We need a small electric fixed-wing drone that takes off and lands vertically, for schools that train survey pilots. They fly from fields without a runway, in dry weather and full sun, and students are rough on kit. It should also roll on mown grass for taxi practice. It carries a 300 g payload under the belly on four M3 screws in a 20 mm square, with 70 mm of depth free above the ground. The pilot needs a nose camera and our usual video link with its two blade antennas.

Targets: under 3 kg ready to fly without payload, and no more than 1.35 m across. With the wings off and packed separately it has to fit a car boot space of 1.15 x 0.6 x 0.45 m. I want 10 minutes of hover with the payload, or 40 minutes of cruise at about 17 m/s. Plan on 3 g, in the air and at touchdown. It must run on the pack the schools already own: 22.2 V, 8 Ah, 70 A with a slow 40 A fuse link, 143 x 64 x 43 mm, 850 g, XT60 plug. Changing the pack and taking the wings off must need no tools.

We'll build 3,000 a year. Aim for 600 euros each for parts and assembly, not counting the pack and video link. We assemble in house and have a machine shop, laser cutter, printers and a composites bench. Around us are moulders for plastics, rubber and bead foam, die casters, sheet metal and wire shops, carbon tube stockists and a board assembler. Show me the layout first, with the reasons.

**Design reasoning**

X runs aft from the nose, Y to the right, Z up from under the main wheels with the boom level.

**1. Weight to lift, speed to hold**
- I plan on 2.6 kg plus 0.3 kg payload: 28.4 N in hover, 85 N at 3 g.
- A wing of about 0.25 m² needs a lift coefficient of 28.4 / (0.5 × 1.225 × 17² × 0.25) = 0.64 at 17 m/s. That leaves room before the stall and fits a span of about 1.2 m.

**2. Three rotors, two of them tilting**
- Four lift rotors and a pusher would be simplest to control. With the same drives (76 g motor, 11 g controller, 10 g propeller) that is 5 × 97 = 485 g. Three drives and two 25 g tilt servos weigh 341 g, and cost less.
- A tail-sitter needs no tilt, but stands badly with a belly payload and can't taxi.
- So two front rotors tilt from 15° aft to 90° forward, at X 122 and Y ±228. A fixed rotor stands on the boom at X 660 and stops in cruise.
- With the balance point at about X 281, the rear rotor carries (281 − 122) / 538 = 30%, or 8.4 N. Each front rotor carries 10 N.
- Opposed tilt steers yaw: 2 × 10 N × sin 15° × 0.228 m = 1.2 N·m.

**3. Drives for the given pack**
- The motors are 2812 outrunners of 700 rpm/V with 9 x 5 inch propellers. I estimate 60 N of thrust per N·m, so the rated 0.2 N·m gives 12 N and the 0.3 N·m peak 18 N. The controllers' own 18 A limit keeps steady thrust below that, so I size the structure for 18 N.
- Hover draws about 3 × 9.5 + 1 = 29.5 A. Using 80% of the pack gives 6.4 / 29.5 × 60 = 13 minutes.
- All three drives at their limit would draw 56 A, which the pack's slow 40 A link allows only for seconds. So the autopilot reads the pack's current and holds it to 38 A, giving up climb before attitude. One rotor can still take its 18 A while the others hover: 18 + 2 × 9.5 + 1 = 38 A.
- Thrust grows with current to the power 2/3, so under this cap the rotors together lift (37 / 28.5)^(2/3) = 1.19 times the weight. Near the pack's end, at 19.8 V, hover takes 29.5 × 22.2 / 19.8 = 33 A and they lift 1.10 times. One rotor then gets only 38 − 2 × 10.7 − 1.1 = 15.5 A while the others hover.

**4. Tilting with little play**
- A pushrod over 105° would lose 39% of its lever at both ends (cos 52.5° = 0.61) and add two joints. The servo therefore lies on the tilt axis and drives the cradle directly.
- Thrust passes through the axis. If it wanders by a tenth of the blade radius, 18 N × 11.5 mm = 0.21 N·m. The 105 g that tilts, some 35 mm off the axis, adds 0.11 N·m at 3 g. The servo is rated at 0.7 N·m.
- Tilting at 400°/s with the rotor at 14,000 rpm makes a gyroscopic moment of about 0.5 N·m. Over 40 mm between supports that is 13 N, so the cradle is held on both sides: by the servo's disc horn and by a 3 x 8 x 4 flanged bearing.
- The cradle is 2 mm aluminium. At 15° aft the blades clear the wing by about 10 mm. A heel then stops over-travel.

**5. Foam skin, carbon bones**
- Laid-up wings would be light and stiff. At one bench hour a panel, 6,000 panels take 6,000 hours a year, which the price can't carry. Moulded bead foam (EPP) also takes knocks.
- Front thrust acts 168 mm ahead of the main spar, so a second spar 75 mm behind it takes the twist. At 18 N the rear spar sees 18 × 168 / 75 = 40 N and the main one 58 N.
- The rear joiner, a 9.9 x 9 mm tube, then carries 40 N × 179 mm / 30 mm³ = 240 MPa at the side frame. The main joiner, 11.9 x 10 mm, sees 126 MPa. At 3 g in flight it sees 43 N × 218 mm / 83 mm³ = 113 MPa, so peak hover governs both.
- Both joiners slide in carbon sleeves that pass through the nacelles.

**6. A bay that balances the aircraft**
- Two 2 mm plywood side frames tie joiners, tray, shelf, bulkhead and landing gear together, which spares the foam most point loads. If one front rotor peaks alone, the frame on its side sees 58 × 276 / 96 = 167 N from the main joiner.
- The pack slides 25 mm each way. This moves the balance point 0.85 × 25 / 2.6 = 8 mm. The payload at X 230 is balanced by moving the pack about 20 mm aft.
- Each wing is held by two pins and a snap latch, lifted by hand from inside the bay.

**7. Boom, tail and control surfaces**
- The 20 mm boom has an 18 mm bore for the rear motor's and tail servos' wires. A 14 N tail load (25 m/s, 0.06 m², lift coefficient 0.6), 354 mm behind the pod's collar, gives 5 N·m / 256 mm³ = 20 MPa.
- All four surfaces share one linkage: 17 mm servo arm, 26 mm horn, 1.6 mm rod and ball link. An aileron at 20° and 25 m/s needs about 383 Pa × 0.0175 m² × 0.058 m × 0.2 = 0.08 N·m at its hinge, so 0.05 N·m at a servo that gives 0.3 N·m at most.
- Two woven tapes, stuck back to back, form each hinge.

**8. Standing on grass**
- Main wheels are 102 mm, with a castor behind. The leg and brace are 4 mm spring wire. If the leg alone took 43 N at 3 g, it would see 43 × 108 / 6.3 = 740 MPa, which calls for spring-hard steel.
- The payload face is 91.5 mm up. Sitting on the tail wheel, the ground rises 4 mm there, leaving about 87 mm.

**9. Wires and heat**
- One connector at each wing root has two power and ten smaller contacts. Its socket floats 0.5 mm, so the joiners take the load.
- The front motor wires loop under the nacelle head, tied to a finger on the cradle. The rear ones are bedded in silicone at the boom's slot, clear of its edge and the blades.
- The front controllers sit in nacelles open below, the rear one on an aluminium plate in the belly.

**Making**
- Pod, hatches, wings, tail, control surfaces and tyres: moulded foam, with draft on the servo wells and wire channels. Channel covers and damping pad: die-cut foam. Grip strips: die-cut rubber.
- Frames, tray, shelf, bulkhead, battery stop: laser-cut birch plywood, joined by tabs and slots.
- Nose cap and latches, receiver cover, tail mount, fin shoe, root plates, hubs: injection-moulded ASA, which stands sun.
- Hatch latch, horns, wing latches, fin key: moulded PA6, tough enough for snaps.
- Nacelles, head covers, motor saddle and cap, gear seat and clamp, boom socket, tail wheel post: moulded PA6-GF30 for stiffness, drafted along the mould's opening.
- Cradles and cooling plate: laser-cut 5052 aluminium, the cradles then bent. Wing pins: cold-headed 6061; 12,000 a year pays for the tools.
- Gear wires and castor leg: bent 301 spring steel. Pushrods: bent 304. Castor arm: laser-cut 301 with a turned brass bush. Boom collar: sawn ABS tube.
- Power board: four layers, made outside.
- Bought: carbon tubes and bars, motors, propellers, servos, controllers, avionics, bearings, connectors, tape, magnets and screws.

**Assembly and service**
1. Fit the power board and gear seat to the tray, and the avionics to the shelf. Glue these and the bulkhead between the side frames, inside the pod halves.
2. Build the nacelles with servo, cradle and motor, thread the sleeves through, and bond them into the wings.
3. Build the tail on the boom, slide it into the pod and bolt it.
4. Add gear, latches, joiners, wings, pack, nose, propellers and hatches. Balance it.
5. In service, the cradle comes off first, then the head cover unscrews and opens the way to the tilt servo. Once the elevator's pushrod is unbolted and unhooked, four screws free tailplane and fin.

**Check against the brief**
- Under 3 kg: met on an estimate of 2.6 kg, provided the foam comes in near 45 g/l.
- Width 1.35 m: met, 1,215 mm over the tip lights.
- Boot space: met, 1,001 x 519 x 359 mm with wings off and the joiners left in.
- Payload: mount met, but the payload's foot must clear the clamp's four screw heads, which stand 2.4 mm proud. 70 mm depth met at rest, with about 87 mm free under the mount; how far the gear gives at touchdown is to be tested.
- Hover 10 minutes: met by calculation, 13; to be flown.
- Cruise 40 minutes at 17 m/s: to be tested; I estimate 45.
- 3 g: to be tested, above all the bonds in foam and the gear.
- Given pack: it fits and its 70 A covers the 56 A peak, but its slow 40 A link isn't shown to hold; to be flown. The autopilot's 38 A cap lies only 5% below it, before the current sensor's error and the heat of a warm pack. Both the cap and the steady 33 A near the pack's end are to be worked out against the link's rating when hot; if they exceed it, the cap must come down or the hover end sooner. The link has to pass the peak only until the cap acts, well within a second. If it melts in hover all three rotors stop, so how fast the cap acts is to be tested against the link's melting curve.
- No tools for pack and wings: met for the wings. No screw holds the pack either, but its way out past the shelf is tight and is to be tested.
- Camera and link: met, both have places.
- Grass, sun: to be tested. Dry weather only: nothing is sealed.
- 3,000 a year: the processes suit it.
- 600 euros: not costed. Three drives, moulded foam and headed pins serve it.
- Weak spots: continuous thrust is only 20% above a front rotor's hover load; the 38 A cap leaves 19% of lift to climb with, and 10% near the pack's end; losing one rotor or tilt servo in hover loses the aircraft; the tilt has no brake; the rear joiner is the most stressed tube and needs a load test.
- People below: an aircraft lost in hover can injure a student, so the autopilot hovers only inside a fence that the instructor sets over ground closed to people, and doesn't start the rotors without one. It cuts all three throttles once the aircraft leans more than 60° in hover. How much ground that takes from the field is to be worked out from height, speed and wind. The fence, the start lock, the 60° cut and the 38 A cap aren't in the model yet, which has only the low-battery landing and the pilot's kill switch; the autopilot must be given them before release.

design.py (build123d, millimetres) builds the pieces and their assembly, and ends with product, the parts list, where each made piece names the folder of its shop programs. Its other words: bodies: what moves as one, the first standing still; joins: how the copies of a body hold; joints: a tree, each at 0 in the pose drawn; loops: pins that close a linkage; order: each copy with the way it comes from, and how far; show: about six seconds of the product at work; yearly: how many are made in a year; spec: the ratings, loads, sizes and flows of such a product; drives: what moves each axis; tools: tool points with their payload; balances: it walks, flies, swims or balances; harnesses: wires and cables with their ends, holds and runs, cut to length. Part 1 of 3:

FILE: design.py
"""Tilt-rotor VTOL aircraft of bead foam. X runs aft from the nose, Y to the right wing, Z up; the boom is level."""

import functools
from math import cos, radians, sin, tan

from build123d import *


CUT, KEEP = Mode.SUBTRACT, Mode.INTERSECT
SIDES = (-1, 1)  # left, right
DRAFT, FOAM_DRAFT = 0.75, 1.0
WALL, THIN_WALL = 1.6, 1.2  # the nacelles' beams and the hubs have the thin one
EDGE = 3.2  # trailing edges of the foam
PILOT, CLEAR = 1.75, 2.4  # holes for 2.2 mm tapping screws
BIG_PILOT, BIG_CLEAR = 2.3, 3.2  # holes for 2.9 mm tapping screws

# Pod sections: x, half width, top, bottom, height of the widest line, fullness above, fullness below
POD = [
    (9, 24, 192, 158, 176, 0.78, 0.70),
    (17, 37, 200, 146, 178, 0.84, 0.74),
    (31, 47, 208, 132, 180, 0.90, 0.78),
    (54, 55, 216, 117, 182, 0.92, 0.85),
    (86, 61, 223, 105, 185, 0.91, 0.92),
    (135, 63, 232, 100, 189, 0.88, 0.95),
    (200, 64, 239, 98, 194, 0.86, 0.95),
    (280, 64, 241, 98, 196, 0.86, 0.95),
    (350, 63, 237, 101, 195, 0.86, 0.95),
    (400, 60, 231, 110, 193, 0.86, 0.92),
    (450, 51, 220, 127, 189, 0.88, 0.84),
    (495, 36, 208, 147, 184, 0.86, 0.74),
    (530, 18, 195, 165, 180, 0.66, 0.62),
]
NOSE_LEN, NOSE_WALL, SPIGOT = 86, 1, 8
CAMERA_Z, LENS_D, LENS_LEN = 175, 14, 9
BUTTON_X, BUTTON_Z, BUTTON_H = (61, 76), (164, 178), (5.3, 8.2)
LEAF_Y, LEAF_T, LEAF_ROOT, LEAF_END = 52, 1.6, 92, 117  # butts on its pocket's end and is glued behind its root only; a button takes 4 to 7 N
STUD_HOLE = 6.4
STUD_WELL_X, STUD_WELL_Y, STUD_WELL_Z = (48, NOSE_LEN - SPIGOT - 0.5), 45, 204  # floor and mouth, inner web, lower web
BAY_Y, TUNNEL_Y, POD_WALL = 47, 44, 8
FLANK, FLANK_Y = [(130, 127), (338, 127), (385, 140), (385, 174), (168, 174), (130, 146)], 56.5  # hollow behind the side frame
BELLY = [[(124, 119), (124, 110), (178, 107), (178, 119)], [(282, 119), (282, 106), (345, 108), (394, 117), (394, 140)]]  # hollows under the tray
RIM = [(112, 208), (140, 204), (171, 203), (203, 216), (240, 219), (270, 221), (345, 221), (372, 219)]
LIP_X, HATCH_SPLIT, TONGUE, TONGUE_Y = 92, 304, 30, 36
HATCH_GAP = 0.4
MAGNETS, MAGNET_Y = [(156, 203.4), (282, 221), (338, 221)], 53
DECK_AT, DECK_SLOPE, COVER_SIZE = (451, 0, 217.6), 14, (50, 56)
STUD_AT, STUD_LEAN = (490.5, 14, 208.9), (-3.5, 17.5, 0)  # the small black stud behind the receiver cover
COOLER_AT, COOLER_SLOPE, COOLER_SIZE, COOLER_T, COOLER_LAP = (379, 0, 107.4), 10, (36, 64), 0.8, 5  # in the belly, under the rear speed controller

# Plywood frame
PLY = 2
TRAY_Z, TRAY_X = 120, (96, 362)
SHELF_Z, SHELF_X, TIE_X = 176, (206, 358), 244  # the pack slides forward and tilts out through the hatch ahead of the shelf
BULKHEAD_X = 400
FLOOR_END, KEEL_Z = TRAY_X[1] + 2, 111
FRAME = [(122, TRAY_Z), (186, TRAY_Z), (195, KEEL_Z), (265, KEEL_Z), (274, TRAY_Z), (FLOOR_END, TRAY_Z), (408, 138), (408, 204), (376, 204), (366, 208), (284, 208), (276, 204), (246, 204), (228, 184), (170, 184), (122, 150)]
TAB, TRAY_TABS, SHELF_TABS, BULKHEAD_TABS = 16, (150, 207, 253, 335), (228, 335), (156, 188)
POD_ROD_X, POD_ROD_LEN, POD_ROD_Z = 88, 138, 190
PACK_SIZE, PACK_X, PACK_TRAVEL = (143, 64, 43), 192, 25  # it slides so far each way to set the balance
STOP_X, STOP_H = PACK_X + PACK_SIZE[0] / 2 + PACK_TRAVEL, 26
GRIP_SIZE, GRIP_T, GRIP_Y = (110, 7), 1, 26
STRAP_X, STRAP_W = (155, 186), 20
BOARD_AT, BOARD_SIZE, BOARD_HOLES, BOARD_T, STANDOFF = (327, 0), (66, 76), (56, 66), 1.6, 10
BOARD_CORNER = 3
BOARD_SOCKETS = {"J1": (-27, 18), "J2": (-28, -11), "J3": (-28, 1), "J4": (-28, -23), "J5": (7, -32), "J6": (-2, 34), "J7": (9, -23)}  # pin 1, from the board's middle
PILOT_AT, PILOT_SIZE, PAD_T = (329, 0), (54, 36, 13), 3
RADIO_AT, RADIO_SIZE = (232, 16), (52, 40, 27)
CONTROLLER_SIZE, CAPACITOR_D = (34, 16, 6), 8

# Wing
WING_Z, THICKNESS = 184, 0.11
ROOT_Y, ROOT_PLATE = 68, 2
NOSE_X0, NOSE_SWEEP, TAIL_X0, TAIL_SWEEP = 215, 0.058, 485.5, -0.129
PANEL_END = 578
TIP = [(586, 250.5, 402, 16.8), (593, 254, 386, 14.6), (598, 260, 366, 11.8), (602, 269, 342, 8.6), (605, 283, 318, 5.6)]  # y, leading edge, trailing edge, thickness
LIGHT_D, LIGHT_FROM = 3, 566
SPAR_Z = 193
JOINERS, SLEEVE_T = [(290, 12, 295), (365, 10, 250)], 0.5  # x, diameter, reach of its sleeves to each side
TIP_SPAR_X, TIP_SPAR_D, TIP_SPAR_Y = JOINERS[0][0], 8, (260, 570)  # bonded in a bush in the main sleeve's end
PLUG_X, PLUG_Z, PLUG_SIZE, PLUG_DEEP = 266, 194, (24, 9), 10
PLUG_FLANGE, SOCKET_DEEP, FLOAT = (28, 11.4), ROOT_Y - ROOT_PLATE - BAY_Y - PLY - 0.1, 0.5  # the socket floats between root plate and side frame
PIN_X, PIN_Z, PIN_D, PIN_NECK, LATCH_T = (312, 340), 201, 5, 4.05, 1.8
LATCH_PLAY = 0.3
LATCH_X, LATCH_Z, LATCH_LIFT, LATCH_LEDGE = (277, 356), (200, 218), 7, 7
COVER_T = 2
AILERON_Y, AILERON_HORN, AILERON_SWEEP = (262, 562), (374, 416), 7

# Every control surface has the same linkage, measured from its hinge on the taped face
ROD, SERVO_W, ARM = 56, 9, 17
HORN_H, HORN_T, HORN_ROOT = SERVO_W + ARM, 1.8, (8, 22)
HORN_FOOT, HORN_FOOT_W, HORN_FOOT_T = [(6, 11.7), (28, 9.8)], 11, 1.4
ROD_D, ROD_SIDE, ROD_HOOK, ROD_TAIL, ROD_BEND, ROD_END, ROD_THREAD = 1.6, 3.4, 2.6, 5.6, 2.4, -7, 12
ARM_HOLE, BALL_D, BALL_TOP, LINK_LEN, LINK_FLOOR = 1.85, 4.8, 5.2, 15, -4.5
TAPE_W, TAPE_T, END_GAP, GROOVE_LEAN = 16, 0.2, 1.2, (8, 21)

# Nacelles, measured from the tilt axis
TILT_X, TILT_Y, TILT_Z = 122, 228, 194
HEAD_R, HEAD_END, HEAD_Y, BEAM_Y = 11, 38, 16, 15
BEAM_TOP = [(116, 8), (128, 5.5), (150, 5.5), (160, 9), (178, 9), (204, 6.2), (246, 6.2), (251, 3)]
SHELL_SCREWS = [(34, 7), (34, -7)]
LUG_X, LUG_Y = 25.5, 8
CRADLE_T, CRADLE_Y, CRADLE_TOP, CRADLE_R, CRADLE_X = 2, 19, 20, 10, 14
HEEL_X, HEEL_W = 22, 14  # the cradle's heel lands on the head just past the aft end of the tilt, and keeps the blades off the wing
FINGER_W, FINGER_X, FINGER_ANGLE, FINGER_LEN = 8, 16, 80, 16
PIVOT_SEAT, HORN_PITCH, HORN_TURN = 7.99, 7, 35  # a press fit for the F693ZZ bearing
SPLINE_Y, SERVO_HALF, SERVO_RIBS = CRADLE_Y + CRADLE_T - 0.8, 6.5, (0, 18)
MOTOR_CIRCLE, MOTOR_H, MOTOR_D = 19, 26, 35  # the 19 x 19 mount of 2812 motors: four M3 on a 19 mm bolt circle
MOTOR_HOLES = [(i * MOTOR_CIRCLE / 2 * cos(radians(45)), j * MOTOR_CIRCLE / 2 * sin(radians(45))) for i in SIDES for j in SIDES]
HUB_D, HUB_H = 13, 8
BLADE = [(4, 9, 4.2, 8), (11, 11, 3.8, 18), (19, 16, 3.2, 24), (29, 23, 2.9, 27), (42, 27, 2.7, 24), (58, 25, 2.4, 19), (76, 21, 2.0, 15), (94, 16, 1.6, 12), (107, 11, 1.3, 11), (115, 6, 1.1, 10)]  # radius, chord, thickness, angle
BLADE_EDGE = 0.3
PROP_TURNS = (121, 50, 102)

# Boom and tail
BOOM_Z, BOOM_D, BOOM_X = 180, 20, (377, 800)
SOCKET_LEN, FLANGE_SIZE, LOCK_X, LOCK_H, LOCK_HOLE, COLLAR_LEN = 40, (46, 31), 388, 13.5, 3.1, 16
NUT_GRIP, NUT_RIB_D, NUT_RIB_DROP = 5.2, 1, 1.2  # two crush ribs grip the 5.5 mm flats of the ISO 10511 M3 lock nut while its bolt is out
REAR_X, REAR_Z, SADDLE_W, SADDLE_T, SADDLE_SEAT, SADDLE_SCREW_Y = 660, 193.7, 28, 3.7, 2.2, 14
WIRE_HOLE_X, TAIL_PEG_X = 692, 780
MOUNT = [
    (758, 12.5, 192.5, 167.5, BOOM_Z, 0.55, 0.55),
    (790, 13.5, 193.5, 166.5, BOOM_Z, 0.56, 0.56),
    (815, 17.5, 196.5, 165, BOOM_Z, 0.76, 0.72),
    (835, 19, 197, 165, BOOM_Z, 0.85, 0.78),
    (865, 18.5, 197, 166, BOOM_Z, 0.85, 0.78),
    (880, 16.5, 196, 167.5, BOOM_Z, 0.82, 0.80),
    (891, 13, 193, 169.5, BOOM_Z, 0.80, 0.80),
]
MOUNT_WALL, MOUNT_SCREWS = 1.4, [(809, -9), (809, 9), (875, -9), (875, 9)]
PLINTH_Z, SHOE_Z, SHOE_T, SHOE_SCREWS, FIN_WIRE = 198, 202.5, 1.5, (826, 871), (848, 1.5)
SHOE_X, KEY_X = (812, 892), (803, 836)
SHOE_SCREW_Z, SHOE_BOSS_Z = 192, 208.5  # the shoe's screws go up from inside the mount
TAIL_T, TAIL_TE, ELEVATOR_X, ELEVATOR_Y, ELEVATOR_HORN_Y = 12, 949, 900, 201, -11
TAILPLANE = [(0, 815, TAIL_TE, TAIL_T), (234, 841, TAIL_TE, TAIL_T), (243, 844, TAIL_TE, 11), (250, 853, TAIL_TE, 8), (254, 868, TAIL_TE - 1, 4)]
TAIL_ROD_X, TAIL_ROD_LEN, STIFFENER_D = 885, 440, 3
FIN_T, FIN_Z = 14, SHOE_Z + SHOE_T
FIN = [(FIN_Z, 800, 944, FIN_T), (344, 906, 1006, FIN_T), (351, 912, 1009, 12.5), (356, 918, 1010, 9), (359, 927, 1008, 4)]
RUDDER_X, RUDDER_RAKE, RUDDER_HORN_UP, RUDDER_TAPE, FIN_ROD_LEN = 907, 24, 34, 140, 135

# Landing gear
WHEEL_D, WHEEL_W, RIM_D, BARREL_D, HUB_W = 102, 30, 51, 42, 24
AXLE_X, AXLE_Z, AXLE_D, WHEEL_Y = 195, WHEEL_D / 2, 4, 138
GEAR_X, GEAR_Y, GEAR_Z = (199, 261), 30, 98
LEG_X, BRACE_X, LEG_TOP_Y, LEG_FOOT_Y, LEG_BEND = 208, 252, 38, 101, 10
GEAR_SCREWS = [(x, y) for x in (215, 245) for y in (-20, 20)]
LAP_Y, BINDING_D, CLAMP_T = (106, 120), 0.5, 2.5
PAYLOAD_X, PAYLOAD_PITCH = sum(GEAR_X) / 2, 20  # four M3 under the gear clamp
PAYLOAD_HOLES = [(PAYLOAD_X + i * PAYLOAD_PITCH / 2, j * PAYLOAD_PITCH / 2) for i in SIDES for j in SIDES]
POST_X, POST_LEN, POST_Z, POST_SCREWS, EAR_Z = 744, 22, 126, (-6, 6), 195.5
CASTOR_X, SPRING_T, BUSH_LEN, BUSH_D = 772, 2, 5, 5
TAIL_WHEEL, TAIL_WHEEL_D, TAIL_HUB_D, TAIL_AXLE_D, TAIL_BEND = (792, 0, 96), 30, 15, 2.5, 5

ANTENNA_FOOT, ANTENNA_TIP = (71, 60, 209), (181, 74, 339)
HATCH_LAID = {"front": ((208, 0, 0), (116, -192, 11.4), -3), "rear": ((338, 0, 0), (-15, 157, -9.9), -5)}


def at(origin, z=(0, 0, 1), x=None):
    """A place whose Z axis points along z."""
    return Plane(origin=origin, x_dir=x, z_dir=z).location


def on_x(x):
    """Sketch plane with axes Y and Z, facing aft."""
    return Plane((x, 0, 0), (0, 1, 0), (1, 0, 0))


def on_y(y):
    """Sketch plane with axes X and Z, facing left."""
    return Plane((0, y, 0), (1, 0, 0), (0, -1, 0))


def on_z(z):
    return Plane.XY.offset(z)


def rect(a0, a1, b0, b1):
    return [(a0, b0), (a1, b0), (a1, b1), (a0, b1)]


def centred(a, b, length, width):
    return rect(a - length / 2, a + length / 2, b - width / 2, b + width / 2)


def sketch(corners, r=0):
    """A polygon with rounded corners that faces up."""
    face = Face(Wire.make_polygon(corners))
    if face.normal_at().Z < 0:
        face = Face(Wire.make_polygon(corners[::-1]))
    return face.fillet_2d(r, face.vertices()) if r else face


def prism(plane, corners, depth, r=0, draft=0):
    """The sketch extruded from the plane, either way, narrowing by the draft."""
    if depth < 0:
        plane, corners = Plane(plane.origin, plane.x_dir, -plane.z_dir), [(a, -b) for a, b in corners]
    face, way = sketch(corners, r), Vector(0, 0, abs(depth))
    return plane.location * (Solid.extrude_taper(face, way, draft) if draft else Solid.extrude(face, way))


def pad(plane, corners, depth, r=0, draft=0):
    add(prism(plane, corners, depth, r, draft))


def pocket(plane, corners, depth, r=0, draft=0):
    add(prism(plane, corners, depth, r, draft), mode=CUT)


def bar(start, end, d, draft=0):
    """A round bar, d across at its start, narrowing by the draft."""
    way = Vector(end) - Vector(start)
    plane = Plane(start, z_dir=way)
    if draft:
        return Solid.make_cone(d / 2, d / 2 - way.length * tan(radians(draft)), way.length, plane)
    return Solid.make_cylinder(d / 2, way.length, plane)


def boss(start, end, d, draft=0):
    add(bar(start, end, d, draft))


def bore(start, end, d, draft=0):
    add(bar(start, end, d, draft), mode=CUT)


def turned(profile, r=0):
    """Revolves corners (radius, z) about Z."""
    revolve(Plane.XZ.location * sketch(profile, r), Axis.Z)


def mirrored(shape):
    with BuildPart() as part:
        add(shape.mirror(Plane.XZ))
    return part.part


def row_at(rows, x):
    """The section at x, on smooth curves through the rows that never overshoot them."""
    rates = [[(v - u) / (b[0] - a[0]) for u, v in zip(a, b)] for a, b in zip(rows, rows[1:])]
    slopes = [rates[0], *([2 * p * q / (p + q) if p * q > 0 else 0 for p, q in zip(a, b)] for a, b in zip(rates, rates[1:])), rates[-1]]
    k = max([0] + [i for i in range(len(rows) - 1) if rows[i][0] <= x])
    h = rows[k + 1][0] - rows[k][0]
    t = (x - rows[k][0]) / h
    return [(1 + 2 * t) * (1 - t) ** 2 * a + t * (1 - t) ** 2 * h * p + t * t * (3 - 2 * t) * b + t * t * (t - 1) * h * q for a, b, p, q in zip(rows[k], rows[k + 1], slopes[k], slopes[k + 1])]


def hull(rows, x0, x1, count, wall=0, half=None):
    """A smooth body through the rows, or what lies a wall inside it. half: "right", "upper" or "lower"."""
    wires = []
    for i in range(count + 1):
        x = x0 + (x1 - x0) * i / count
        row, ahead = row_at(rows, x), row_at(rows, x + 0.1)
        inset = [wall * (1 + ((b - a) / 0.1) ** 2) ** 0.5 for a, b in zip(row, ahead)]
        w, top, bottom, mid = row[1] - inset[1], row[2] - inset[2], row[3] + inset[3], row[4]
        lean = 0.03 if half in ("upper", "lower") else 0
        quarters = {"right": [(1, 1), (1, 0)], "upper": [(1, 1), (-1, 1)], "lower": [(1, 0), (-1, 0)], None: [(1, 1), (-1, 1), (-1, 0), (1, 0)]}[half]
        edges = []
        for side, upper in quarters:
            z, full = (top, row[5]) if upper else (bottom, row[6])
            poles = [(x, side * w, mid), (x, side * (w - lean * abs(z - mid)), mid + full * (z - mid)), (x, side * full * w, z), (x, 0, z)]
            edges.append(Edge.make_bezier(*(poles if (side > 0) == bool(upper) else poles[::-1])))
        if half:
            edges.append(Edge.make_line((x, 0, top), (x, 0, bottom)) if half == "right" else Edge.make_line((x, -w, mid), (x, w, mid)))
        wires.append(Wire(edges))
    return Solid.make_loft(wires)


def bent(corners, d, radius):
    """Round wire bent through the corners."""
    with BuildPart() as part:
        with BuildLine() as path:
            here = Vector(corners[0])
            for before, corner, after in zip(corners, corners[1:], corners[2:]):
                come, go = (Vector(corner) - Vector(before)).normalized(), (Vector(after) - Vector(corner)).normalized()
                back = radius * tan(radians(come.get_angle(go)) / 2)
                Line(here, Vector(corner) - come * back)
                here = Vector(corner) + go * back
                TangentArc(Vector(corner) - come * back, here, tangent=come)
            Line(here, corners[-1])
        with BuildSketch(Plane(corners[0], z_dir=Vector(corners[1]) - Vector(corners[0]))):
            Circle(d / 2)
        sweep(path=path.wire())
    return part.part


# Hinge frames: origin on the hinge at the horn, X aft and square to the hinge, Y along it, Z toward the horn
def aileron_frame(side):
    return Plane((AILERON_HORN[0], side * AILERON_HORN[1], WING_Z), (cos(radians(AILERON_SWEEP)), side * sin(radians(AILERON_SWEEP)), 0), (0, 0, 1))


RAKE = Vector(sin(radians(RUDDER_RAKE)), 0, cos(radians(RUDDER_RAKE)))
ELEVATOR_FRAME = Plane((ELEVATOR_X, ELEVATOR_HORN_Y, BOOM_Z - TAIL_T / 2), (1, 0, 0), (0, 0, 1))
RUDDER_FRAME = Plane(Vector(RUDDER_X, -FIN_T / 2, FIN_Z) + RAKE * RUDDER_HORN_UP, (RAKE.Z, 0, -RAKE.X), (0, 1, 0))
# Each surface's frame, and the way along the hinge in which its servo's case lies
SURFACES = {"left aileron": (aileron_frame(-1), 1), "right aileron": (aileron_frame(1), -1), "elevator": (ELEVATOR_FRAME, 1), "rudder": (RUDDER_FRAME, 1)}
DECK = Plane(DECK_AT, (cos(radians(DECK_SLOPE)), 0, -sin(radians(DECK_SLOPE))), (sin(radians(DECK_SLOPE)), 0, cos(radians(DECK_SLOPE))))
COOLER = Plane(Location(COOLER_AT, (0, -COOLER_SLOPE, 0)))


def across(frame, along):
    """The sketch plane square to a hinge; it faces the frame's -Y."""
    return Plane(frame.from_local_coords((0, along, 0)), frame.x_dir, -frame.y_dir)


def antenna_frame(side):
    """Z up the blade, X along the stud into the nose."""
    foot, tip = (Vector(x, side * y, z) for x, y, z in (ANTENNA_FOOT, ANTENNA_TIP))
    up, inward = (tip - foot).normalized(), Vector(0, -side, 0)
    return Plane(foot, inward - up * inward.dot(up), up)


def behind_hinge(frame, moving):
    """All that lies aft of the groove's fixed or moving flank."""
    foot, lean = (0.5, tan(radians(GROOVE_LEAN[1]))) if moving else (-0.5, -tan(radians(GROOVE_LEAN[0])))
    return prism(across(frame, 300), [(foot, -5), (foot, 0), (foot + 30 * lean, 30), (120, 30), (120, -5)], 600)


def servo_well(frame, mouth, floor):
    """Pockets for a surface servo's case, lugs and hub, between two heights of the hinge frame."""
    plane, depth = frame.offset(mouth), floor - mouth
    return [
        prism(plane, rect(-ROD - 6.3, -ROD + 17.3, 4.7, 25.25), depth, draft=FOAM_DRAFT),
        prism(plane, rect(-ROD - 11, -ROD + 22, 7.5, 11), depth, draft=FOAM_DRAFT),
        prism(plane, rect(-ROD - 6, -ROD + 10, -4, 6), depth, draft=FOAM_DRAFT),
    ]


def horn_slot(frame):
    """The slot for the horn's blade and the seat for its foot."""
    (_, front), (end, rear) = HORN_FOOT
    pocket(frame.offset(EDGE + 0.8), rect(HORN_ROOT[0] - 0.05, HORN_ROOT[1] + 0.05, -HORN_T / 2 - 0.05, HORN_T / 2 + 0.05), 20)
    pocket(across(frame, HORN_FOOT_W / 2 + 0.1), [(0, front), *HORN_FOOT, (end + 0.5, rear + 10), (0, rear + 10)], HORN_FOOT_W + 0.2)


# ---------------------------------------------------------------- wing


def wing_station(y):
    """y, leading edge, trailing edge and thickness of the straight-tapered panel."""
    nose, tail = NOSE_X0 + NOSE_SWEEP * y, TAIL_X0 + TAIL_SWEEP * y
    return y, nose, tail, THICKNESS * (tail - nose)


def nose_height(thick):
    return WING_Z + 0.28 * thick


def aerofoil(y, nose, tail, thick):
    """Flat-bottomed section."""
    chord, z = tail - nose, WING_Z
    front, flat = (nose, y, nose_height(thick)), (nose + 0.1 * chord, y, z)
    return Wire([
        Edge.make_bezier(front, (nose, y, z + 0.7 * thick), (nose + 0.22 * chord, y, z + 1.42 * thick), (nose + 0.62 * chord, y, z + 0.98 * thick), (tail, y, z + EDGE)),
        Edge.make_line((tail, y, z + EDGE), (tail, y, z)),
        Edge.make_line((tail, y, z), flat),
        Edge.make_bezier(flat, (nose + 0.035 * chord, y, z), (nose, y, z + 0.06 * thick), front),
    ])


def root_section(y):
    return Face(aerofoil(y, *wing_station(ROOT_Y)[1:]))


@functools.cache
def wing_skin():
    """The left panel."""
    sections = [aerofoil(-y, *sizes) for y, *sizes in (wing_station(ROOT_Y), wing_station(PANEL_END), *TIP)]
    return Solid.make_loft(sections[:2], ruled=True).fuse(Solid.make_loft(sections[1:]))


# Wire channel, and the covers over channel, spars and servo under the left wing
CHANNEL = [(251, -66), (281, -66), (281, -94), (275, -102), (275, -228), (271, -246), (271, -362), (288, -379), (317, -383), (316, -390), (285, -386), (264, -365), (264, -246), (257, -228), (257, -102), (251, -94)]
NACELLE_Y, NACELLE_END = (TILT_Y - BEAM_Y - 1, TILT_Y + BEAM_Y + 1), TILT_X + BEAM_TOP[-1][0] + 1
INNER_COVER = rect(239, NACELLE_END, -ROOT_Y, -NACELLE_Y[0])
WING_BAYS, BAY_SPAN, BAY_ROOF = [(244, 279), (301, 355)], (74, 207), 7  # for leads and equipment, between root and nacelle; the rest of the panel is solid
OUTER_COVER = [(NACELLE_END, -NACELLE_Y[1]), (NACELLE_END, -255), (302, -255), (302, -376), (346, -376), (346, -422), (302, -422), (302, -574), (281, -574), (281, -394), (260, -372), (260, -NACELLE_Y[1])]


@functools.cache
def wing_pockets():
    """What the lower half of the mould forms in the left wing"""
    under = on_z(WING_Z - 1)
    frame = aileron_frame(-1)
    beam = [(TILT_X + x, TILT_Z + z) for x, z in BEAM_TOP]
    cuts = [
        prism(under, CHANNEL, 14, draft=FOAM_DRAFT),
        prism(under, rect(PLUG_X - 15, JOINERS[0][0], -66, -103), 18, draft=FOAM_DRAFT),
        prism(under, [(INNER_COVER[0][0] - 0.3, -66), (NACELLE_END, -66), *OUTER_COVER[1:], (260, -TILT_Y), (INNER_COVER[0][0] - 0.3, -TILT_Y)], 1 + COVER_T),
        prism(on_y(BEAM_Y - TILT_Y + 0.05), [(220, WING_Z - 1), (220, beam[0][1]), *beam, (beam[-1][0], WING_Z - 1)], 2 * BEAM_Y + 0.1),
        *servo_well(frame, -1, SERVO_W + 6),
        prism(on_x(TIP_SPAR_X - 1.2), [(-560, WING_Z - 1), (-560, WING_Z + 5), (-590, WING_Z + 5), (-TIP[-1][0] - 1, WING_Z + 2), (-TIP[-1][0] - 1, WING_Z - 1)], 2.4),  # for the light's lead
    ]
    roof = wing_skin().translate((0, 0, -BAY_ROOF))
    cuts += [prism(under, rect(*bay, -BAY_SPAN[0], -BAY_SPAN[1]), 25, r=6, draft=FOAM_DRAFT) & roof for bay in WING_BAYS]
    for x, d, reach in [*[(x, d + 2 * SLEEVE_T, reach) for x, d, reach in JOINERS], (TIP_SPAR_X, TIP_SPAR_D, TIP_SPAR_Y[1])]:
        cuts += [bar((x, -66, SPAR_Z), (x, -reach - 0.1, SPAR_Z), d + 0.1), prism(under, rect(x - d / 2 - 0.05, x + d / 2 + 0.05, -66, -reach - 0.1), SPAR_Z - WING_Z + 1)]
    return cuts


@functools.cache
def make_left_wing():
    frame = aileron_frame(-1)
    with BuildPart() as part:
        add(wing_skin())
        add(behind_hinge(frame, False) & prism(on_z(170), rect(300, 500, -AILERON_Y[0], -AILERON_Y[1]), 60), mode=CUT)
        for cut in wing_pockets():
            add(cut, mode=CUT)
        pocket(on_z(170), rect(220, TILT_X + 126, BEAM_Y + 0.05 - TILT_Y, -BEAM_Y - 0.05 - TILT_Y), 60)  # notch for the nacelle
        pocket(frame, centred(-ROD, 0, 26, 4.4), 30, r=1.5)  # slot for the servo arm
        pocket(across(frame, 2.2), [(10 - ROD, 14), (34 - ROD, 20), (34 - ROD, 30), (10 - ROD, 30)], 4.4)  # it runs out under the pushrod
        for x in PIN_X:
            bore((x, -ROOT_Y, PIN_Z), (x, -ROOT_Y - 1.6, PIN_Z), 8.2)
    return part.part


def make_right_wing():
    return mirrored(make_left_wing())


@functools.cache
def make_left_aileron():
    frame = aileron_frame(-1)
    with BuildPart() as part:
        add(wing_skin())
        add(prism(on_z(170), rect(300, 500, -AILERON_Y[0] - END_GAP, END_GAP - AILERON_Y[1]), 60), mode=KEEP)
        add(behind_hinge(frame, True), mode=KEEP)
        horn_slot(frame)
    return part.part


def make_right_aileron():
    return mirrored(make_left_aileron())


def make_tip_light(side):
    """A flexible light strip round the front of the wing tip."""
    edge = [Vector(nose, side * y, max(nose_height(thick), WING_Z + LIGHT_D / 2)) for y, nose, _, thick in (wing_station(LIGHT_FROM), wing_station(PANEL_END), *TIP)]
    edge += [edge[-1] + (step, 0, 0) for step in (11, 22, 32)]
    normals = [(edge[min(k + 1, len(edge) - 1)] - edge[max(k - 1, 0)]).cross(Vector(0, 0, -side)).normalized() for k in range(len(edge))]
    with BuildPart() as part:
        with BuildLine():
            path = Spline(*[point + normal * (LIGHT_D / 2 - 0.5) for point, normal in zip(edge, normals)])
        with BuildSketch(Plane(path @ 0, z_dir=path % 0)):
            Circle(LIGHT_D / 2)
        sweep(path=path)
    return part.part


def make_spar_bush():
    """Splices the tip spar into the main sleeve"""
    return make_tube(JOINERS[0][1] - 0.1, TIP_SPAR_D, JOINERS[0][2] - TIP_SPAR_Y[0])


def make_inner_channel_cover():
    with BuildPart() as part:
        extrude(sketch(INNER_COVER, 1), COVER_T)
    return part.part


def make_outer_channel_cover():
    with BuildPart() as part:
        extrude(sketch(OUTER_COVER, 1), COVER_T)
    return part.part


ROOT_WINDOWS = [[(225, 189), (249, 187.5), (249, 203.5), (225, 195.5)], [(258, 202), (305, 202), (305, 208.5), (280, 208.5), (258, 205.5)], rect(300, 357, 187.5, 194.5), rect(318.5, 333.5, 197, 208),
                [(346.5, 197), (358, 197), (362, 205), (346.5, 206.5)], [(373, 187.5), (445, 187.5), (445, 191), (373, 203.5)]]


def make_root_plate():
    with BuildPart() as part:
        extrude(root_section(0), ROOT_PLATE, dir=(0, 1, 0))
        with BuildSketch(Plane.XZ):
            for x, d, _ in JOINERS:
                with Locations((x, SPAR_Z)):
                    Circle(d / 2 + SLEEVE_T + 0.05)
            with Locations(*[(x, PIN_Z) for x in PIN_X]):
                Circle(PIN_D / 2 + 0.1)
            with Locations((PLUG_X, PLUG_Z)):
                RectangleRounded(PLUG_SIZE[0] + 2 * FLOAT, PLUG_SIZE[1] + 2 * FLOAT, 1)
            for window in ROOT_WINDOWS:
                add(sketch(window, 1.5))
        extrude(amount=-ROOT_PLATE, mode=CUT)
    return part.part


PIN_GRIP = ROOT_Y - BAY_Y
PIN_PROFILE = [(0, -1.5), (4, -1.5), (4, 0), (PIN_D / 2, 0), (PIN_D / 2, PIN_GRIP - LATCH_PLAY), (PIN_NECK / 2, PIN_GRIP - LATCH_PLAY), (PIN_NECK / 2, PIN_GRIP + LATCH_T + LATCH_PLAY), (PIN_D / 2, PIN_GRIP + LATCH_T + LATCH_PLAY), (PIN_D / 2, PIN_GRIP + 4.5), (1.5, PIN_GRIP + 5.5), (0, PIN_GRIP + 5.5)]


def make_wing_pin():
    with BuildPart() as part:
        turned(PIN_PROFILE)
    return part.part


@functools.cache
def make_right_wing_latch():
    """The red plate on the bay's wall, lifted by its ledge. Two sprung forks snap down into the necks of the wing pins,
    both legs then stand on the shelf, and the slot round the main joiner keeps it when it is up."""
    (x0, x1), (z0, z1), (joiner_x, joiner_d, _) = LATCH_X, LATCH_Z, JOINERS[0]
    with BuildPart() as part:
        with BuildSketch(Plane.XZ):
            add(sketch(rect(x0, x1, z0, z1), 3))
            add(sketch(rect(joiner_x - 8.5, joiner_x + 8.5, SHELF_Z + PLY, z0 + 5), 1))
            add(sketch(rect(x1 - 6, x1, SHELF_Z + PLY, z0 + 5), 1))
            with Locations((joiner_x, SPAR_Z - LATCH_LIFT / 2)):
                SlotCenterToCenter(LATCH_LIFT, joiner_d + 0.3, rotation=90, mode=CUT)
            with Locations(*[(x, PIN_Z) for x in PIN_X]):
                Rectangle(7, 8)
                Circle(PIN_NECK / 2 + 0.05, mode=CUT)
                SlotOverall(17, 2.8, rotation=90, mode=CUT)
                Polygon((-1.6, 0), (-1.6, -2), (-2.6, -4.1), (2.6, -4.1), (1.6, -2), (1.6, 0), align=None, mode=CUT)
            with Locations(*[(x + side * 4.1, PIN_Z) for x in PIN_X for side in SIDES]):
                SlotOverall(17, 1.2, rotation=90, mode=CUT)
        extrude(amount=LATCH_T / 2, both=True)
        pad(on_y(-LATCH_T / 2), rect(x0 + 3, x1 - 3, z1 - 1.6, z1), LATCH_LEDGE, draft=DRAFT)
    return part.part


def make_left_wing_latch():
    return mirrored(make_right_wing_latch())


# ---------------------------------------------------------------- pod


def above_rim(x0, x1):
    """All above the bay's rim between two stations."""
    rim = prism(on_y(80), [*RIM, (RIM[-1][0], 260), (RIM[0][0], 260)], 160)
    return rim & prism(on_z(190), rect(x0, x1, -90, 90), 80)


def tongue(x0, x1, half, gap=0):
    return prism(on_z(196), rect(x0 + gap, x1 - gap, gap - half, half - gap), 60, r=12 - gap)


@functools.cache
def pod_pockets():
    """What the core forms in the right half, from the seam outward."""
    seam = on_y(0)
    boom_end = POD[-1][0]
    return [
        prism(seam, [(RIM[0][0], TRAY_Z), (FLOOR_END, TRAY_Z), (BULKHEAD_X + PLY, 136), (BULKHEAD_X + PLY, 210), (RIM[-1][0], 210), (RIM[-1][0], 250), (RIM[0][0], 250)], -BAY_Y),
        prism(seam, FRAME, -BAY_Y - PLY),
        prism(seam, rect(70, 120, TRAY_Z, 210), -TUNNEL_Y),  # tunnel to the nose
        prism(seam, rect(120, 338, TRAY_Z - 3.5, TRAY_Z + 1), -38),  # room under the tray
        prism(seam, rect(GEAR_X[0] - 0.05, GEAR_X[1] + 0.05, 90, TRAY_Z), -GEAR_Y - 0.05),
        *[prism(seam, rect(70, end, BUTTON_Z[0] - 0.4, BUTTON_Z[1] + 0.4), -LEAF_Y - LEAF_T - relief) for end, relief in ((LEAF_END, 0), (LEAF_ROOT, 0.5))],
        prism(seam, rect(POD_ROD_X - 0.1, POD_ROD_X + POD_ROD_LEN + 0.1, POD_ROD_Z - 1.55, POD_ROD_Z + 1.55), -BAY_Y - STIFFENER_D),
        tongue(LIP_X, 150, 44),
        tongue(340, RIM[-1][0] + TONGUE, TONGUE_Y),
        prism(seam, [(BULKHEAD_X, 142), (440, 146), (484, 164), (484, 196), (440, 207), (BULKHEAD_X, 209)], -24, r=4, draft=FOAM_DRAFT),
        prism(DECK.offset(5), centred(0, 0, 34, 30), -30),
        prism(COOLER.offset(COOLER_T), centred(0, 0, COOLER_SIZE[0] + 0.4, COOLER_SIZE[1] + 0.4), -12),
        prism(COOLER, centred(0, 0, COOLER_SIZE[0] - 2 * COOLER_LAP, COOLER_SIZE[1] - 2 * COOLER_LAP), 14),
        prism(seam, rect(440, 454, 110, 150), -11, draft=FOAM_DRAFT),  # cooling air leaves here
        bar((470, 0, BOOM_Z), (boom_end + 1, 0, BOOM_Z), BOOM_D + 0.4),
        bar((boom_end - 4 - COLLAR_LEN, 0, BOOM_Z), (boom_end - 4, 0, BOOM_Z), BOOM_D + 4.1),
    ]


@functools.cache
def pod_half():
    with BuildPart() as part:
        add(hull(POD, NOSE_LEN, POD[-1][0], 18, half="right"))
        add(hull(POD, NOSE_LEN - SPIGOT, NOSE_LEN + 2, 2, NOSE_WALL + 0.2, "right"))
        extrude(root_section(ROOT_Y - 2 * ROOT_PLATE), 36, dir=(0, -1, 0))  # wing root fairing
        add(above_rim(RIM[0][0], RIM[-1][0]), mode=CUT)
        for cut in pod_pockets():
            add(cut, mode=CUT)
        add(hull(POD, 407.5, 503, 5, POD_WALL, "right"), mode=CUT)
        pocket(on_y(BAY_Y), FLANK, BAY_Y - FLANK_Y, r=4, draft=FOAM_DRAFT)
        for hollow in BELLY:
            pocket(on_y(0), hollow, -38, draft=FOAM_DRAFT)
        pocket(DECK, centred(0, 0, COVER_SIZE[0] + 0.4, 100), 10)
        with BuildSketch(on_y(BAY_Y)):
            for x, d, _ in JOINERS:
                with Locations((x, SPAR_Z)):
                    Circle(d / 2 + 0.1)
            with Locations(*[(x, PIN_Z) for x in PIN_X]):
                Circle(PIN_D / 2 + 0.5)
            with Locations((PLUG_X, PLUG_Z)):
                RectangleRounded(PLUG_FLANGE[0] + 2 * FLOAT, PLUG_FLANGE[1] + 2 * FLOAT, 1)
        extrude(amount=-25, mode=CUT)
        for x, z in MAGNETS:
            bore((x, MAGNET_Y, z - 3), (x, MAGNET_Y, z + 2), 6.1)
    return part.part


POD_KEYS = [(108, 111.5), (188, 107), (272, 107), (401, 124)]  # pegs across the seam


def make_right_pod_half():
    with BuildPart() as part:
        add(pod_half())
        for x, z in POD_KEYS:
            bore((x, 0, z), (x, 5, z), 7.1, draft=5)
    return part.part


def make_left_pod_half():
    with BuildPart() as part:
        add(pod_half().mirror(Plane.XZ))
        for x, z in POD_KEYS:
            boss((x, 0, z), (x, 4, z), 7, draft=5)
    return part.part


def hatch_hollow():
    crown = prism(on_y(34), [(135, 215), (135, 224), (200, 232), (262, 234), (262, 215)], 68)
    return prism(on_y(BAY_Y - 1), [(80, 190), (80, 213), (135, 223), (200, 230), (290, 232), (345, 229), (410, 220), (410, 190)], 2 * BAY_Y - 2).fuse(crown)


def hatch_blank(x0, x1, tongues):
    """The pod's back between two stations, with its tongues, hollowed between the skirts."""
    outline = above_rim(x0 + HATCH_GAP, x1 - HATCH_GAP).fuse(*tongues)
    return (hull(POD, NOSE_LEN, 420, 14) & outline).cut(hatch_hollow())


def make_front_hatch():
    with BuildPart() as part:
        add(hatch_blank(RIM[0][0], HATCH_SPLIT, [tongue(LIP_X, 150, 44, HATCH_GAP), tongue(270, HATCH_SPLIT + TONGUE, TONGUE_Y, HATCH_GAP)]))
        pocket(on_z(210), centred(JOINERS[0][0], 0, 16.1, 3.1), 40)
        pocket(on_z(SPAR_Z + HANDLE_Z - HANDLE_SUNK), rect(JOINERS[0][0] - 20.1, JOINERS[0][0] + 14.1, -1.55, 1.55), 10)
        pocket(on_y(60), [(LIP_X - 1, 219), (RIM[0][0] + 1, 226), (RIM[0][0] + 2, 240), (LIP_X - 1, 240)], 120)  # the front tongue's bevel
        for x, z in MAGNETS[:2]:
            for side in SIDES:
                bore((x, side * MAGNET_Y, z - 2), (x, side * MAGNET_Y, z + 3.1), 6.1)
    return part.part


def make_rear_hatch():
    with BuildPart() as part:
        add(hatch_blank(HATCH_SPLIT, RIM[-1][0], [tongue(340, RIM[-1][0] + TONGUE, TONGUE_Y, HATCH_GAP)]))
        add(tongue(270, HATCH_SPLIT + TONGUE, TONGUE_Y), mode=CUT)
        pocket(on_y(TONGUE_Y + 5), rect(HATCH_SPLIT + 10, HATCH_SPLIT + 20, 222, 234), 2 * TONGUE_Y + 10)  # finger notches
        x, z = MAGNETS[2]
        for side in SIDES:
            bore((x, side * MAGNET_Y, z - 2), (x, side * MAGNET_Y, z + 3.1), 6.1)
    return part.part


HANDLE_Z, HANDLE_H, HANDLE_SUNK = 48.2, 15, 3.5


def make_hatch_latch():
    """Loop handle, stem and a fork that snaps over the main joiner; the origin is the joiner's axis."""
    grip, back = JOINERS[0][1] / 2, HANDLE_Z
    with BuildPart() as part:
        with BuildSketch(Plane.XZ):
            add(sketch([(-18, back - 2), (12, back - 2), (19, back + HANDLE_H), (-9, back + HANDLE_H)], 1.5))
            add(sketch(rect(-20, 14, back - HANDLE_SUNK, back + 1.5), 0.7))
            add(sketch([(-12.5, back - 0.5), (7.5, back - 0.5), (13, back + HANDLE_H - 4), (-6.5, back + HANDLE_H - 4)], 1), mode=CUT)
            Polygon((-4, 0), (4, 0), (4, 18), (8, 28), (8, back - 1), (-8, back - 1), (-8, 28), (-4, 18), align=None)
            Circle(grip + 1.5)
            Circle(grip, mode=CUT)
            Polygon((-grip + 0.5, 0), (-grip + 0.5, -3), (-grip - 1.5, -8), (grip + 1.5, -8), (grip - 0.5, -3), (grip - 0.5, 0), align=None, mode=CUT)
        extrude(amount=1.5, both=True)
    return part.part


def nose_duct(wall=0):
    """The cooling inlet sunk into the top of the nose."""
    return prism(on_x(26), rect(-14 - wall, 14 + wall, 210 - wall, 240), 42 + wall, r=2 + wall, draft=2)


def stud_well(side):
    """Two webs that close an upper corner of the nose into a well, open aft. The antenna's stud crosses it and is potted in it"""
    floor, mouth = STUD_WELL_X
    outside, inside = (rect(side * (STUD_WELL_Y + wall), side * 70, STUD_WELL_Z + wall, 230) for wall in (0, NOSE_WALL))
    return prism(on_x(mouth), outside, -40, r=2, draft=-0.5).cut(prism(on_x(mouth), inside, floor - mouth, r=1, draft=0.5))


NOSE_WINDOW = rect(BUTTON_X[0] - 0.2, BUTTON_X[1] + 0.03, BUTTON_Z[0] - 0.2, BUTTON_Z[1] + 0.2)


@functools.cache
def nose_moulding():
    front = POD[0][0]
    with BuildPart() as part:
        add(hull(POD, front, NOSE_LEN, 12))
        add(nose_duct(), mode=CUT)
        add(hull(POD, front + NOSE_WALL, NOSE_LEN + 1, 12, NOSE_WALL).cut(nose_duct(NOSE_WALL), *map(stud_well, SIDES)), mode=CUT)
        pocket(on_x(67), rect(-9, 9, 213, 216), 4, r=1)
        boss((front + 1, 0, CAMERA_Z), (front + LENS_LEN, 0, CAMERA_Z), LENS_D + 3.4, DRAFT)
        bore((front + LENS_LEN, 0, CAMERA_Z), (front, 0, CAMERA_Z), LENS_D + 0.35, DRAFT)
        for side in SIDES:
            pocket(on_y(side * 50), NOSE_WINDOW, -side * 20, r=1)
    return part.part


def make_nose_cap():
    with BuildPart() as part:
        add(nose_moulding())
        for frame in map(antenna_frame, SIDES):
            bore(frame.origin, frame.origin + frame.x_dir * 17, STUD_HOLE)
    return part.part


def make_nose_latch():
    """A leaf in the pod whose hollow button springs into a window of the nose cap, which rides up its slope; Z points outward."""
    (x0, x1), half = BUTTON_X, (BUTTON_Z[1] - BUTTON_Z[0]) / 2
    slope = prism(on_y(10), [(x0, BUTTON_H[0]), (x1, BUTTON_H[1]), (x1, 12), (x0, 12)], 20)
    with BuildPart() as part:
        pad(Plane.XY, rect(x0, LEAF_END, -half, half), LEAF_T, r=1.5)
        add(prism(on_z(LEAF_T), rect(x0, x1, -half, half), 7, r=1.5, draft=1).cut(slope))
        add(prism(Plane.XY, rect(x0 + LEAF_T, x1 - LEAF_T, LEAF_T - half, half - LEAF_T), 7, r=0.8, draft=1).cut(slope.translate((0, 0, -LEAF_T))), mode=CUT)
    return part.part


def make_receiver_cover():
    with BuildPart() as part:
        pad(Plane.XY, centred(0, 0, *COVER_SIZE), WALL, r=3, draft=2)
        pad(on_z(WALL), centred(0, 0, 24, 26), 3, r=3, draft=25)
        pocket(Plane.XY, centred(0, 0, 21.6, 23.6), 3, r=2, draft=25)
    return part.part


def make_side_frame():
    with BuildPart() as part:
        with BuildSketch():
            add(sketch(FRAME, 2))
            with Locations(*[(x, TRAY_Z) for x in TRAY_TABS]):
                Rectangle(TAB + 0.2, 2 * PLY, mode=CUT)
            with Locations(*[(x, SHELF_Z + PLY / 2) for x in SHELF_TABS]):
                Rectangle(TAB + 0.2, PLY + 0.15, mode=CUT)
            with Locations((STOP_X + PLY / 2, TRAY_Z + PLY + STOP_H / 2), *[(BULKHEAD_X + PLY / 2, z) for z in BULKHEAD_TABS]):
                Rectangle(PLY + 0.15, TAB + 0.2, mode=CUT)
            for x, d, _ in JOINERS:
                with Locations((x, SPAR_Z)):
                    Circle(d / 2 + 0.05, mode=CUT)
            with Locations(*[(x, PIN_Z) for x in PIN_X]):
                Circle(PIN_D / 2 + 0.3, mode=CUT)
            with Locations((PLUG_X, PLUG_Z)):
                RectangleRounded(PLUG_SIZE[0] + 2 * FLOAT, PLUG_SIZE[1] + 2 * FLOAT, 2, mode=CUT)
            with Locations(*[(x, 150) for x in (191, 255, 324)]):
                RectangleRounded(54, 42, 10, mode=CUT)
            add(sketch([(130, 129), (156, 129), (156, 164), (130, 146)], 4), mode=CUT)
            with Locations((376, 156)):
                Circle(17, mode=CUT)
        extrude(amount=PLY)
    return part.part


def make_tray():
    with BuildPart() as part:
        with BuildSketch():
            add(sketch(rect(FRAME[0][0] - 6, TRAY_X[1], -BAY_Y, BAY_Y), 2))
            add(sketch(rect(TRAY_X[0], 130, -36, 36), 4))
            with Locations(*[(x, 0) for x in TRAY_TABS]):
                Rectangle(TAB, 2 * (BAY_Y + PLY))
            with Locations(*[(x, side * (PACK_SIZE[1] / 2 + 0.5)) for x in STRAP_X for side in SIDES]):
                RectangleRounded(STRAP_W + 2, 3, 1, mode=CUT)
            with Locations((125, 0), (172, 0)):
                RectangleRounded(39, 44, 8, mode=CUT)
            for x0, x1 in ((GEAR_X[0] + 6, GEAR_X[1] - 6), (GEAR_X[1] + 3, STOP_X - 4)):
                add(sketch(rect(x0, x1, -22, 22), 8), mode=CUT)
            with Locations(BOARD_AT):
                RectangleRounded(54, 54, 10, mode=CUT)
                with GridLocations(*BOARD_HOLES, 2, 2):
                    Circle(1.6, mode=CUT)
        extrude(amount=PLY)
    return part.part


def make_shelf():
    with BuildPart() as part:
        with BuildSketch():
            add(sketch(rect(*SHELF_X, -BAY_Y, BAY_Y), 2))
            with Locations(*[(x, 0) for x in SHELF_TABS]):
                Rectangle(TAB, 2 * (BAY_Y + PLY))
            add(sketch([(215, -39), (298, -39), (298, 39), (256, 39), (256, -8), (215, -8)], 4), mode=CUT)  # wires down to the power board
            add(sketch(rect(190, 216, 37.5, 55), 3), mode=CUT)  # the battery's wires
            with Locations((TIE_X, 37.5), (TIE_X, 44)):
                Rectangle(4, 2, mode=CUT)  # their cable tie
            for side in SIDES:
                add(sketch(rect(312, 350, side * 23, side * 39), 4), mode=CUT)
        extrude(amount=PLY)
    return part.part


def make_bulkhead():
    with BuildPart() as part:
        with BuildSketch():
            add(sketch(rect(-BAY_Y, BAY_Y, 137, 209), 2))
            with Locations(*[(0, z) for z in BULKHEAD_TABS]):
                Rectangle(2 * (BAY_Y + PLY), TAB)
            with Locations((0, BOOM_Z)):
                Circle(BOOM_D / 2 + 2.6, mode=CUT)
            with Locations((17, 201)):
                SlotOverall(13, 8, mode=CUT)
            with Locations(*[(side * 21, 152) for side in SIDES]):
                SlotOverall(34, 17, mode=CUT)
        extrude(amount=PLY)
    return part.part


def make_battery_stop():
    """Keeps the pack off the power board"""
    with BuildPart() as part:
        with BuildSketch():
            RectangleRounded(2 * BAY_Y, STOP_H, 2)
            Rectangle(2 * (BAY_Y + PLY), TAB)
            with GridLocations(28, 1, 3, 1):
                SlotOverall(22, 10, mode=CUT)
        extrude(amount=PLY)
    return part.part


def make_grip_strip():
    """Rubber on the tray, onto which the straps draw the pack"""
    with BuildPart() as part:
        with BuildSketch():
            RectangleRounded(*GRIP_SIZE, 2)
        extrude(amount=GRIP_T)
    return part.part


def make_cooling_plate():
    """Takes the rear speed controller's heat to the air under the belly"""
    with BuildPart() as part:
        with BuildSketch():
            RectangleRounded(*COOLER_SIZE, 2)
        extrude(amount=COOLER_T)
    return part.part


def make_power_board():
    with BuildPart() as part:
        with BuildSketch():
            RectangleRounded(*BOARD_SIZE, BOARD_CORNER)
            with GridLocations(*BOARD_HOLES, 2, 2):
                Circle(1.6, mode=CUT)
            with Locations(BOARD_SOCKETS["J1"], Vector(BOARD_SOCKETS["J1"]) + (0, 7.2)):
                Circle(1.4, mode=CUT)  # the battery wires
        extrude(amount=BOARD_T)
    return part.part


def make_damping_pad():
    with BuildPart() as part:
        with BuildSketch():
            RectangleRounded(PILOT_SIZE[0] - 4, PILOT_SIZE[1] - 4, 3)
        extrude(amount=PAD_T)
    return part.part

def socket_moulding():
    """Z runs aft from the bulkhead's front face. The nose is slit into two jaws, which the bolt through the boom draws shut."""
    front, nut_end = BOOM_X[0] - BULKHEAD_X, LOCK_X - BULKHEAD_X + 3.2
    cage = rect(-2.8, 2.8, -LOCK_H - 4.1, -LOCK_H)
    with BuildPart() as part:
        pad(Plane.XY, centred(0, 0, *FLANGE_SIZE), -2.5, r=6, draft=DRAFT)
        boss((0, 0, 0), (0, 0, front), BOOM_D + 5, DRAFT)
        boss((0, 0, 0), (0, 0, front + SOCKET_LEN), BOOM_D + 5, DRAFT)
        pad(Plane.XY, rect(-3.7, 3.7, 8, LOCK_H + 0.1), front + 6, draft=0.5)
        pad(Plane.XY, rect(-4.6, 4.6, -LOCK_H - 5.9, -8), front + 6, r=1, draft=DRAFT)
        pocket(on_z(nut_end), cage, front, draft=-0.5)  # the lock nut slides in from the front
        for side in SIDES:
            rib = (side * (NUT_GRIP + NUT_RIB_D) / 2, -LOCK_H - NUT_RIB_DROP)
            boss((*rib, nut_end), (*rib, front + 6), NUT_RIB_D)
        pocket(Plane.XY, cage, nut_end + 1.8, draft=DRAFT)
        pocket(on_z(front), centred(0, 0, 30, 1.8), -front - 2.5, draft=DRAFT)
        bore((0, 0, front), (0, 0, 0), BOOM_D - 0.2, DRAFT)
        bore((0, 0, front + SOCKET_LEN), (0, 0, 0), BOOM_D - 0.2, DRAFT)
        bore((0, 0, front + SOCKET_LEN), (0, 0, front + SOCKET_LEN - 1.5), BOOM_D + 1.2, 30)
    return part.part


def make_boom_socket():
    with BuildPart() as part:
        add(socket_moulding())
        Cylinder(BOOM_D / 2 - 0.025, 3 * SOCKET_LEN, mode=CUT)
        bore((0, -25, LOCK_X - BULKHEAD_X), (0, 25, LOCK_X - BULKHEAD_X), LOCK_HOLE)
    return part.part


def make_boom_collar():
    return make_tube(BOOM_D + 4, BOOM_D, COLLAR_LEN)


# ---------------------------------------------------------------- tail


def tail_section(plane, nose, tail, thick, shoulder):
    """Symmetric section in the plane: round nose, parallel flanks as far as the shoulder, then a taper."""
    crest, half = nose + 0.24 * (tail - nose), thick / 2
    edges = [Edge.make_line((tail, EDGE / 2), (tail, -EDGE / 2))]
    for s in SIDES:
        edges += [
            Edge.make_bezier((nose, 0), (nose, s * 0.6 * half), (nose + 0.4 * (crest - nose), s * half), (crest, s * half)),
            Edge.make_line((crest, s * half), (shoulder, s * half)),
            Edge.make_bezier((shoulder, s * half), (shoulder + 0.3 * (tail - shoulder), s * half), (tail, s * EDGE / 2)),
        ]
    return plane.location * Wire(edges)


@functools.cache
def tailplane_skin():
    sections = [tail_section(Plane((0, y, BOOM_Z), (1, 0, 0), (0, -1, 0)), nose, tail, thick, ELEVATOR_X + TAPE_W / 2 + 1) for y, nose, tail, thick in TAILPLANE]
    half = Solid.make_loft(sections[:2], ruled=True).fuse(Solid.make_loft(sections[1:]))
    return half.fuse(half.mirror(Plane.XZ))


@functools.cache
def fin_skin():
    sections = [tail_section(on_z(z), nose, tail, thick, tail - 26) for z, nose, tail, thick in FIN]
    return Solid.make_loft(sections[:2], ruled=True).fuse(Solid.make_loft(sections[1:]))


def tailplane_wells():
    return [*servo_well(ELEVATOR_FRAME, TAIL_T + 1, -1), prism(ELEVATOR_FRAME.offset(-1), centred(-ROD, 0, 18, 4.4), TAIL_T + 2)]


def make_tailplane():
    under = BOOM_Z - TAIL_T / 2
    with BuildPart() as part:
        add(tailplane_skin())
        add(behind_hinge(ELEVATOR_FRAME, False) & prism(on_z(160), rect(880, 980, -ELEVATOR_Y, ELEVATOR_Y), 50), mode=CUT)
        for well in tailplane_wells():
            add(well, mode=CUT)
        pocket(on_z(160), rect(800, ELEVATOR_X - ROD, -14, 14), 50)  # way for the servo leads
        pocket(on_z(under), centred(TAIL_ROD_X, 0, STIFFENER_D + 0.1, TAIL_ROD_LEN + 1), STIFFENER_D)
        for x, y in MOUNT_SCREWS[2:]:
            bore((x, y, 160), (x, y, 200), 8)
    return part.part


def make_elevator():
    with BuildPart() as part:  # on hinge tape
        add(tailplane_skin())
        add(prism(on_z(160), rect(880, 980, END_GAP - ELEVATOR_Y, ELEVATOR_Y - END_GAP), 50), mode=KEEP)
        add(behind_hinge(ELEVATOR_FRAME, True), mode=KEEP)
        horn_slot(ELEVATOR_FRAME)
    return part.part


FIN_ROD_AT = (-20, 36)  # foot of the stiffener in the rudder's frame


@functools.cache
def fin_pockets():
    """Servo well, notches for the shoe's bosses, lead groove and stiffener groove in the fin's right face"""
    face = RUDDER_FRAME.offset(FIN_T + 1)
    x, _ = FIN_WIRE
    return [
        *servo_well(RUDDER_FRAME, FIN_T + 1, SERVO_W - 6),
        prism(face, centred(-ROD, 0, 22, 4.4), -10),
        *[prism(on_y(FIN_T), rect(screw - 3, screw + 3, FIN_Z - 1, SHOE_BOSS_Z + 0.5), FIN_T + 2.9) for screw in SHOE_SCREWS],
        prism(on_y(FIN_T), [(x - 3.5, FIN_Z - 1), (x + 3.5, FIN_Z - 1), (x + 4, 214), (x + 14, 237), (x + 6, 241), (x - 3.5, 220)], FIN_T + 1),
        prism(face, rect(FIN_ROD_AT[0] - 1.55, FIN_ROD_AT[0] + 1.55, FIN_ROD_AT[1] + 0.5, FIN_ROD_AT[1] - FIN_ROD_LEN - 0.5), -1 - STIFFENER_D),
    ]


def make_fin():
    with BuildPart() as part:
        add(fin_skin())
        add(behind_hinge(RUDDER_FRAME, False), mode=CUT)
        for cut in fin_pockets():
            add(cut, mode=CUT)
    return part.part


def make_rudder():
    with BuildPart() as part:  # on hinge tape
        add(fin_skin())
        add(behind_hinge(RUDDER_FRAME, True), mode=KEEP)
        pocket(on_y(FIN_T), [(900, FIN_Z - 1), (900, FIN_Z + 1), (960, FIN_Z + 13), (960, FIN_Z - 1)], 2 * FIN_T)
        horn_slot(RUDDER_FRAME)
    return part.part


def make_hinge_tape(length):
    """Two strips, one flat across the hinge and one folded into its groove, stuck back to back in the gap: neither can peel."""
    fore, aft = (TAPE_W / 2 * tan(radians(lean)) for lean in GROOVE_LEAN)
    high, t = TAPE_W / 2, TAPE_T
    with BuildPart() as part:
        pad(on_y(length / 2), rect(-high, high, -t, 0), length)
        pad(on_y(length / 2), [(-0.5, 0), (0.5, 0), (0.5 + aft, high), (0.5 + aft - t, high), (0.5 - t * 0.6, t), (t - 0.5, t), (t - 0.5 - fore, high), (-0.5 - fore, high)], length)
    return part.part


def mount_shell(half):
    """Half of the tail mount: a seat for the boom in front, hollow behind it, open at the sides for the tailplane.
    The halves close on the tailplane, which two of their bosses key; their four screws free both it and the fin."""

    def body(x0, x1, count, wall=0):
        ends = prism(on_z(BOOM_Z), rect(x0, x1, -30, 30), 30 if half == "upper" else -30, draft=DRAFT)
        return hull(MOUNT, x0 - 1, x1 + 1, count, wall, half) & ends

    shell = body(MOUNT[0][0], MOUNT[-1][0], 12).cut(body(BOOM_X[1], MOUNT[-1][0] - WALL, 9, MOUNT_WALL))
    return shell.cut(bar((750, 0, BOOM_Z), (BOOM_X[1] + 1, 0, BOOM_Z), BOOM_D)).cut(tailplane_skin())


FIN_SLOT = centred(*FIN_WIRE, 11, 5.6)  # passes the rudder servo's plug


def make_upper_tail_mount():
    inside = hull(MOUNT, BOOM_X[1], MOUNT[-1][0] - 1, 9, WALL / 2, "upper")
    with BuildPart() as part:
        add(mount_shell("upper"))
        add(prism(on_z(190), rect(KEY_X[0], 882, -6.5, 6.5), PLINTH_Z - 190, r=3, draft=2).cut(inside))
        for x, y in MOUNT_SCREWS:
            add(bar((x, y, BOOM_Z), (x, y, 200), 4.8, -DRAFT) & inside)
            bore((x, y, BOOM_Z), (x, y, BOOM_Z + 10), PILOT + 0.05, 0.5)
        for x in SHOE_SCREWS:
            boss((x, 0, PLINTH_Z - 1), (x, 0, SHOE_SCREW_Z), 5.4, DRAFT)
            bore((x, 0, PLINTH_Z), (x, 0, SHOE_SCREW_Z), CLEAR)
        pocket(on_z(187), centred(ELEVATOR_X - ROD - 1, ELEVATOR_HORN_Y, 30, 7.6), 14, r=1.5, draft=-1)  # slot for the servo arm
        pocket(on_z(190), FIN_SLOT, 10, r=1, draft=DRAFT)
    return part.part


def make_lower_tail_mount():
    inside = hull(MOUNT, BOOM_X[1], MOUNT[-1][0] - 1, 9, WALL / 2, "lower")
    with BuildPart() as part:
        add(mount_shell("lower"))
        for x, y in MOUNT_SCREWS:
            add(bar((x, y, BOOM_Z), (x, y, 160), 7, -DRAFT) & inside)
            bore((x, y, BOOM_Z - 2.5), (x, y, 160), 4.6, -DRAFT)
            bore((x, y, BOOM_Z), (x, y, BOOM_Z - 3), CLEAR)
        boss((TAIL_PEG_X, 0, BOOM_Z - 11), (TAIL_PEG_X, 0, BOOM_Z - 8.5), 2.9)  # keys the tail to the boom
    return part.part
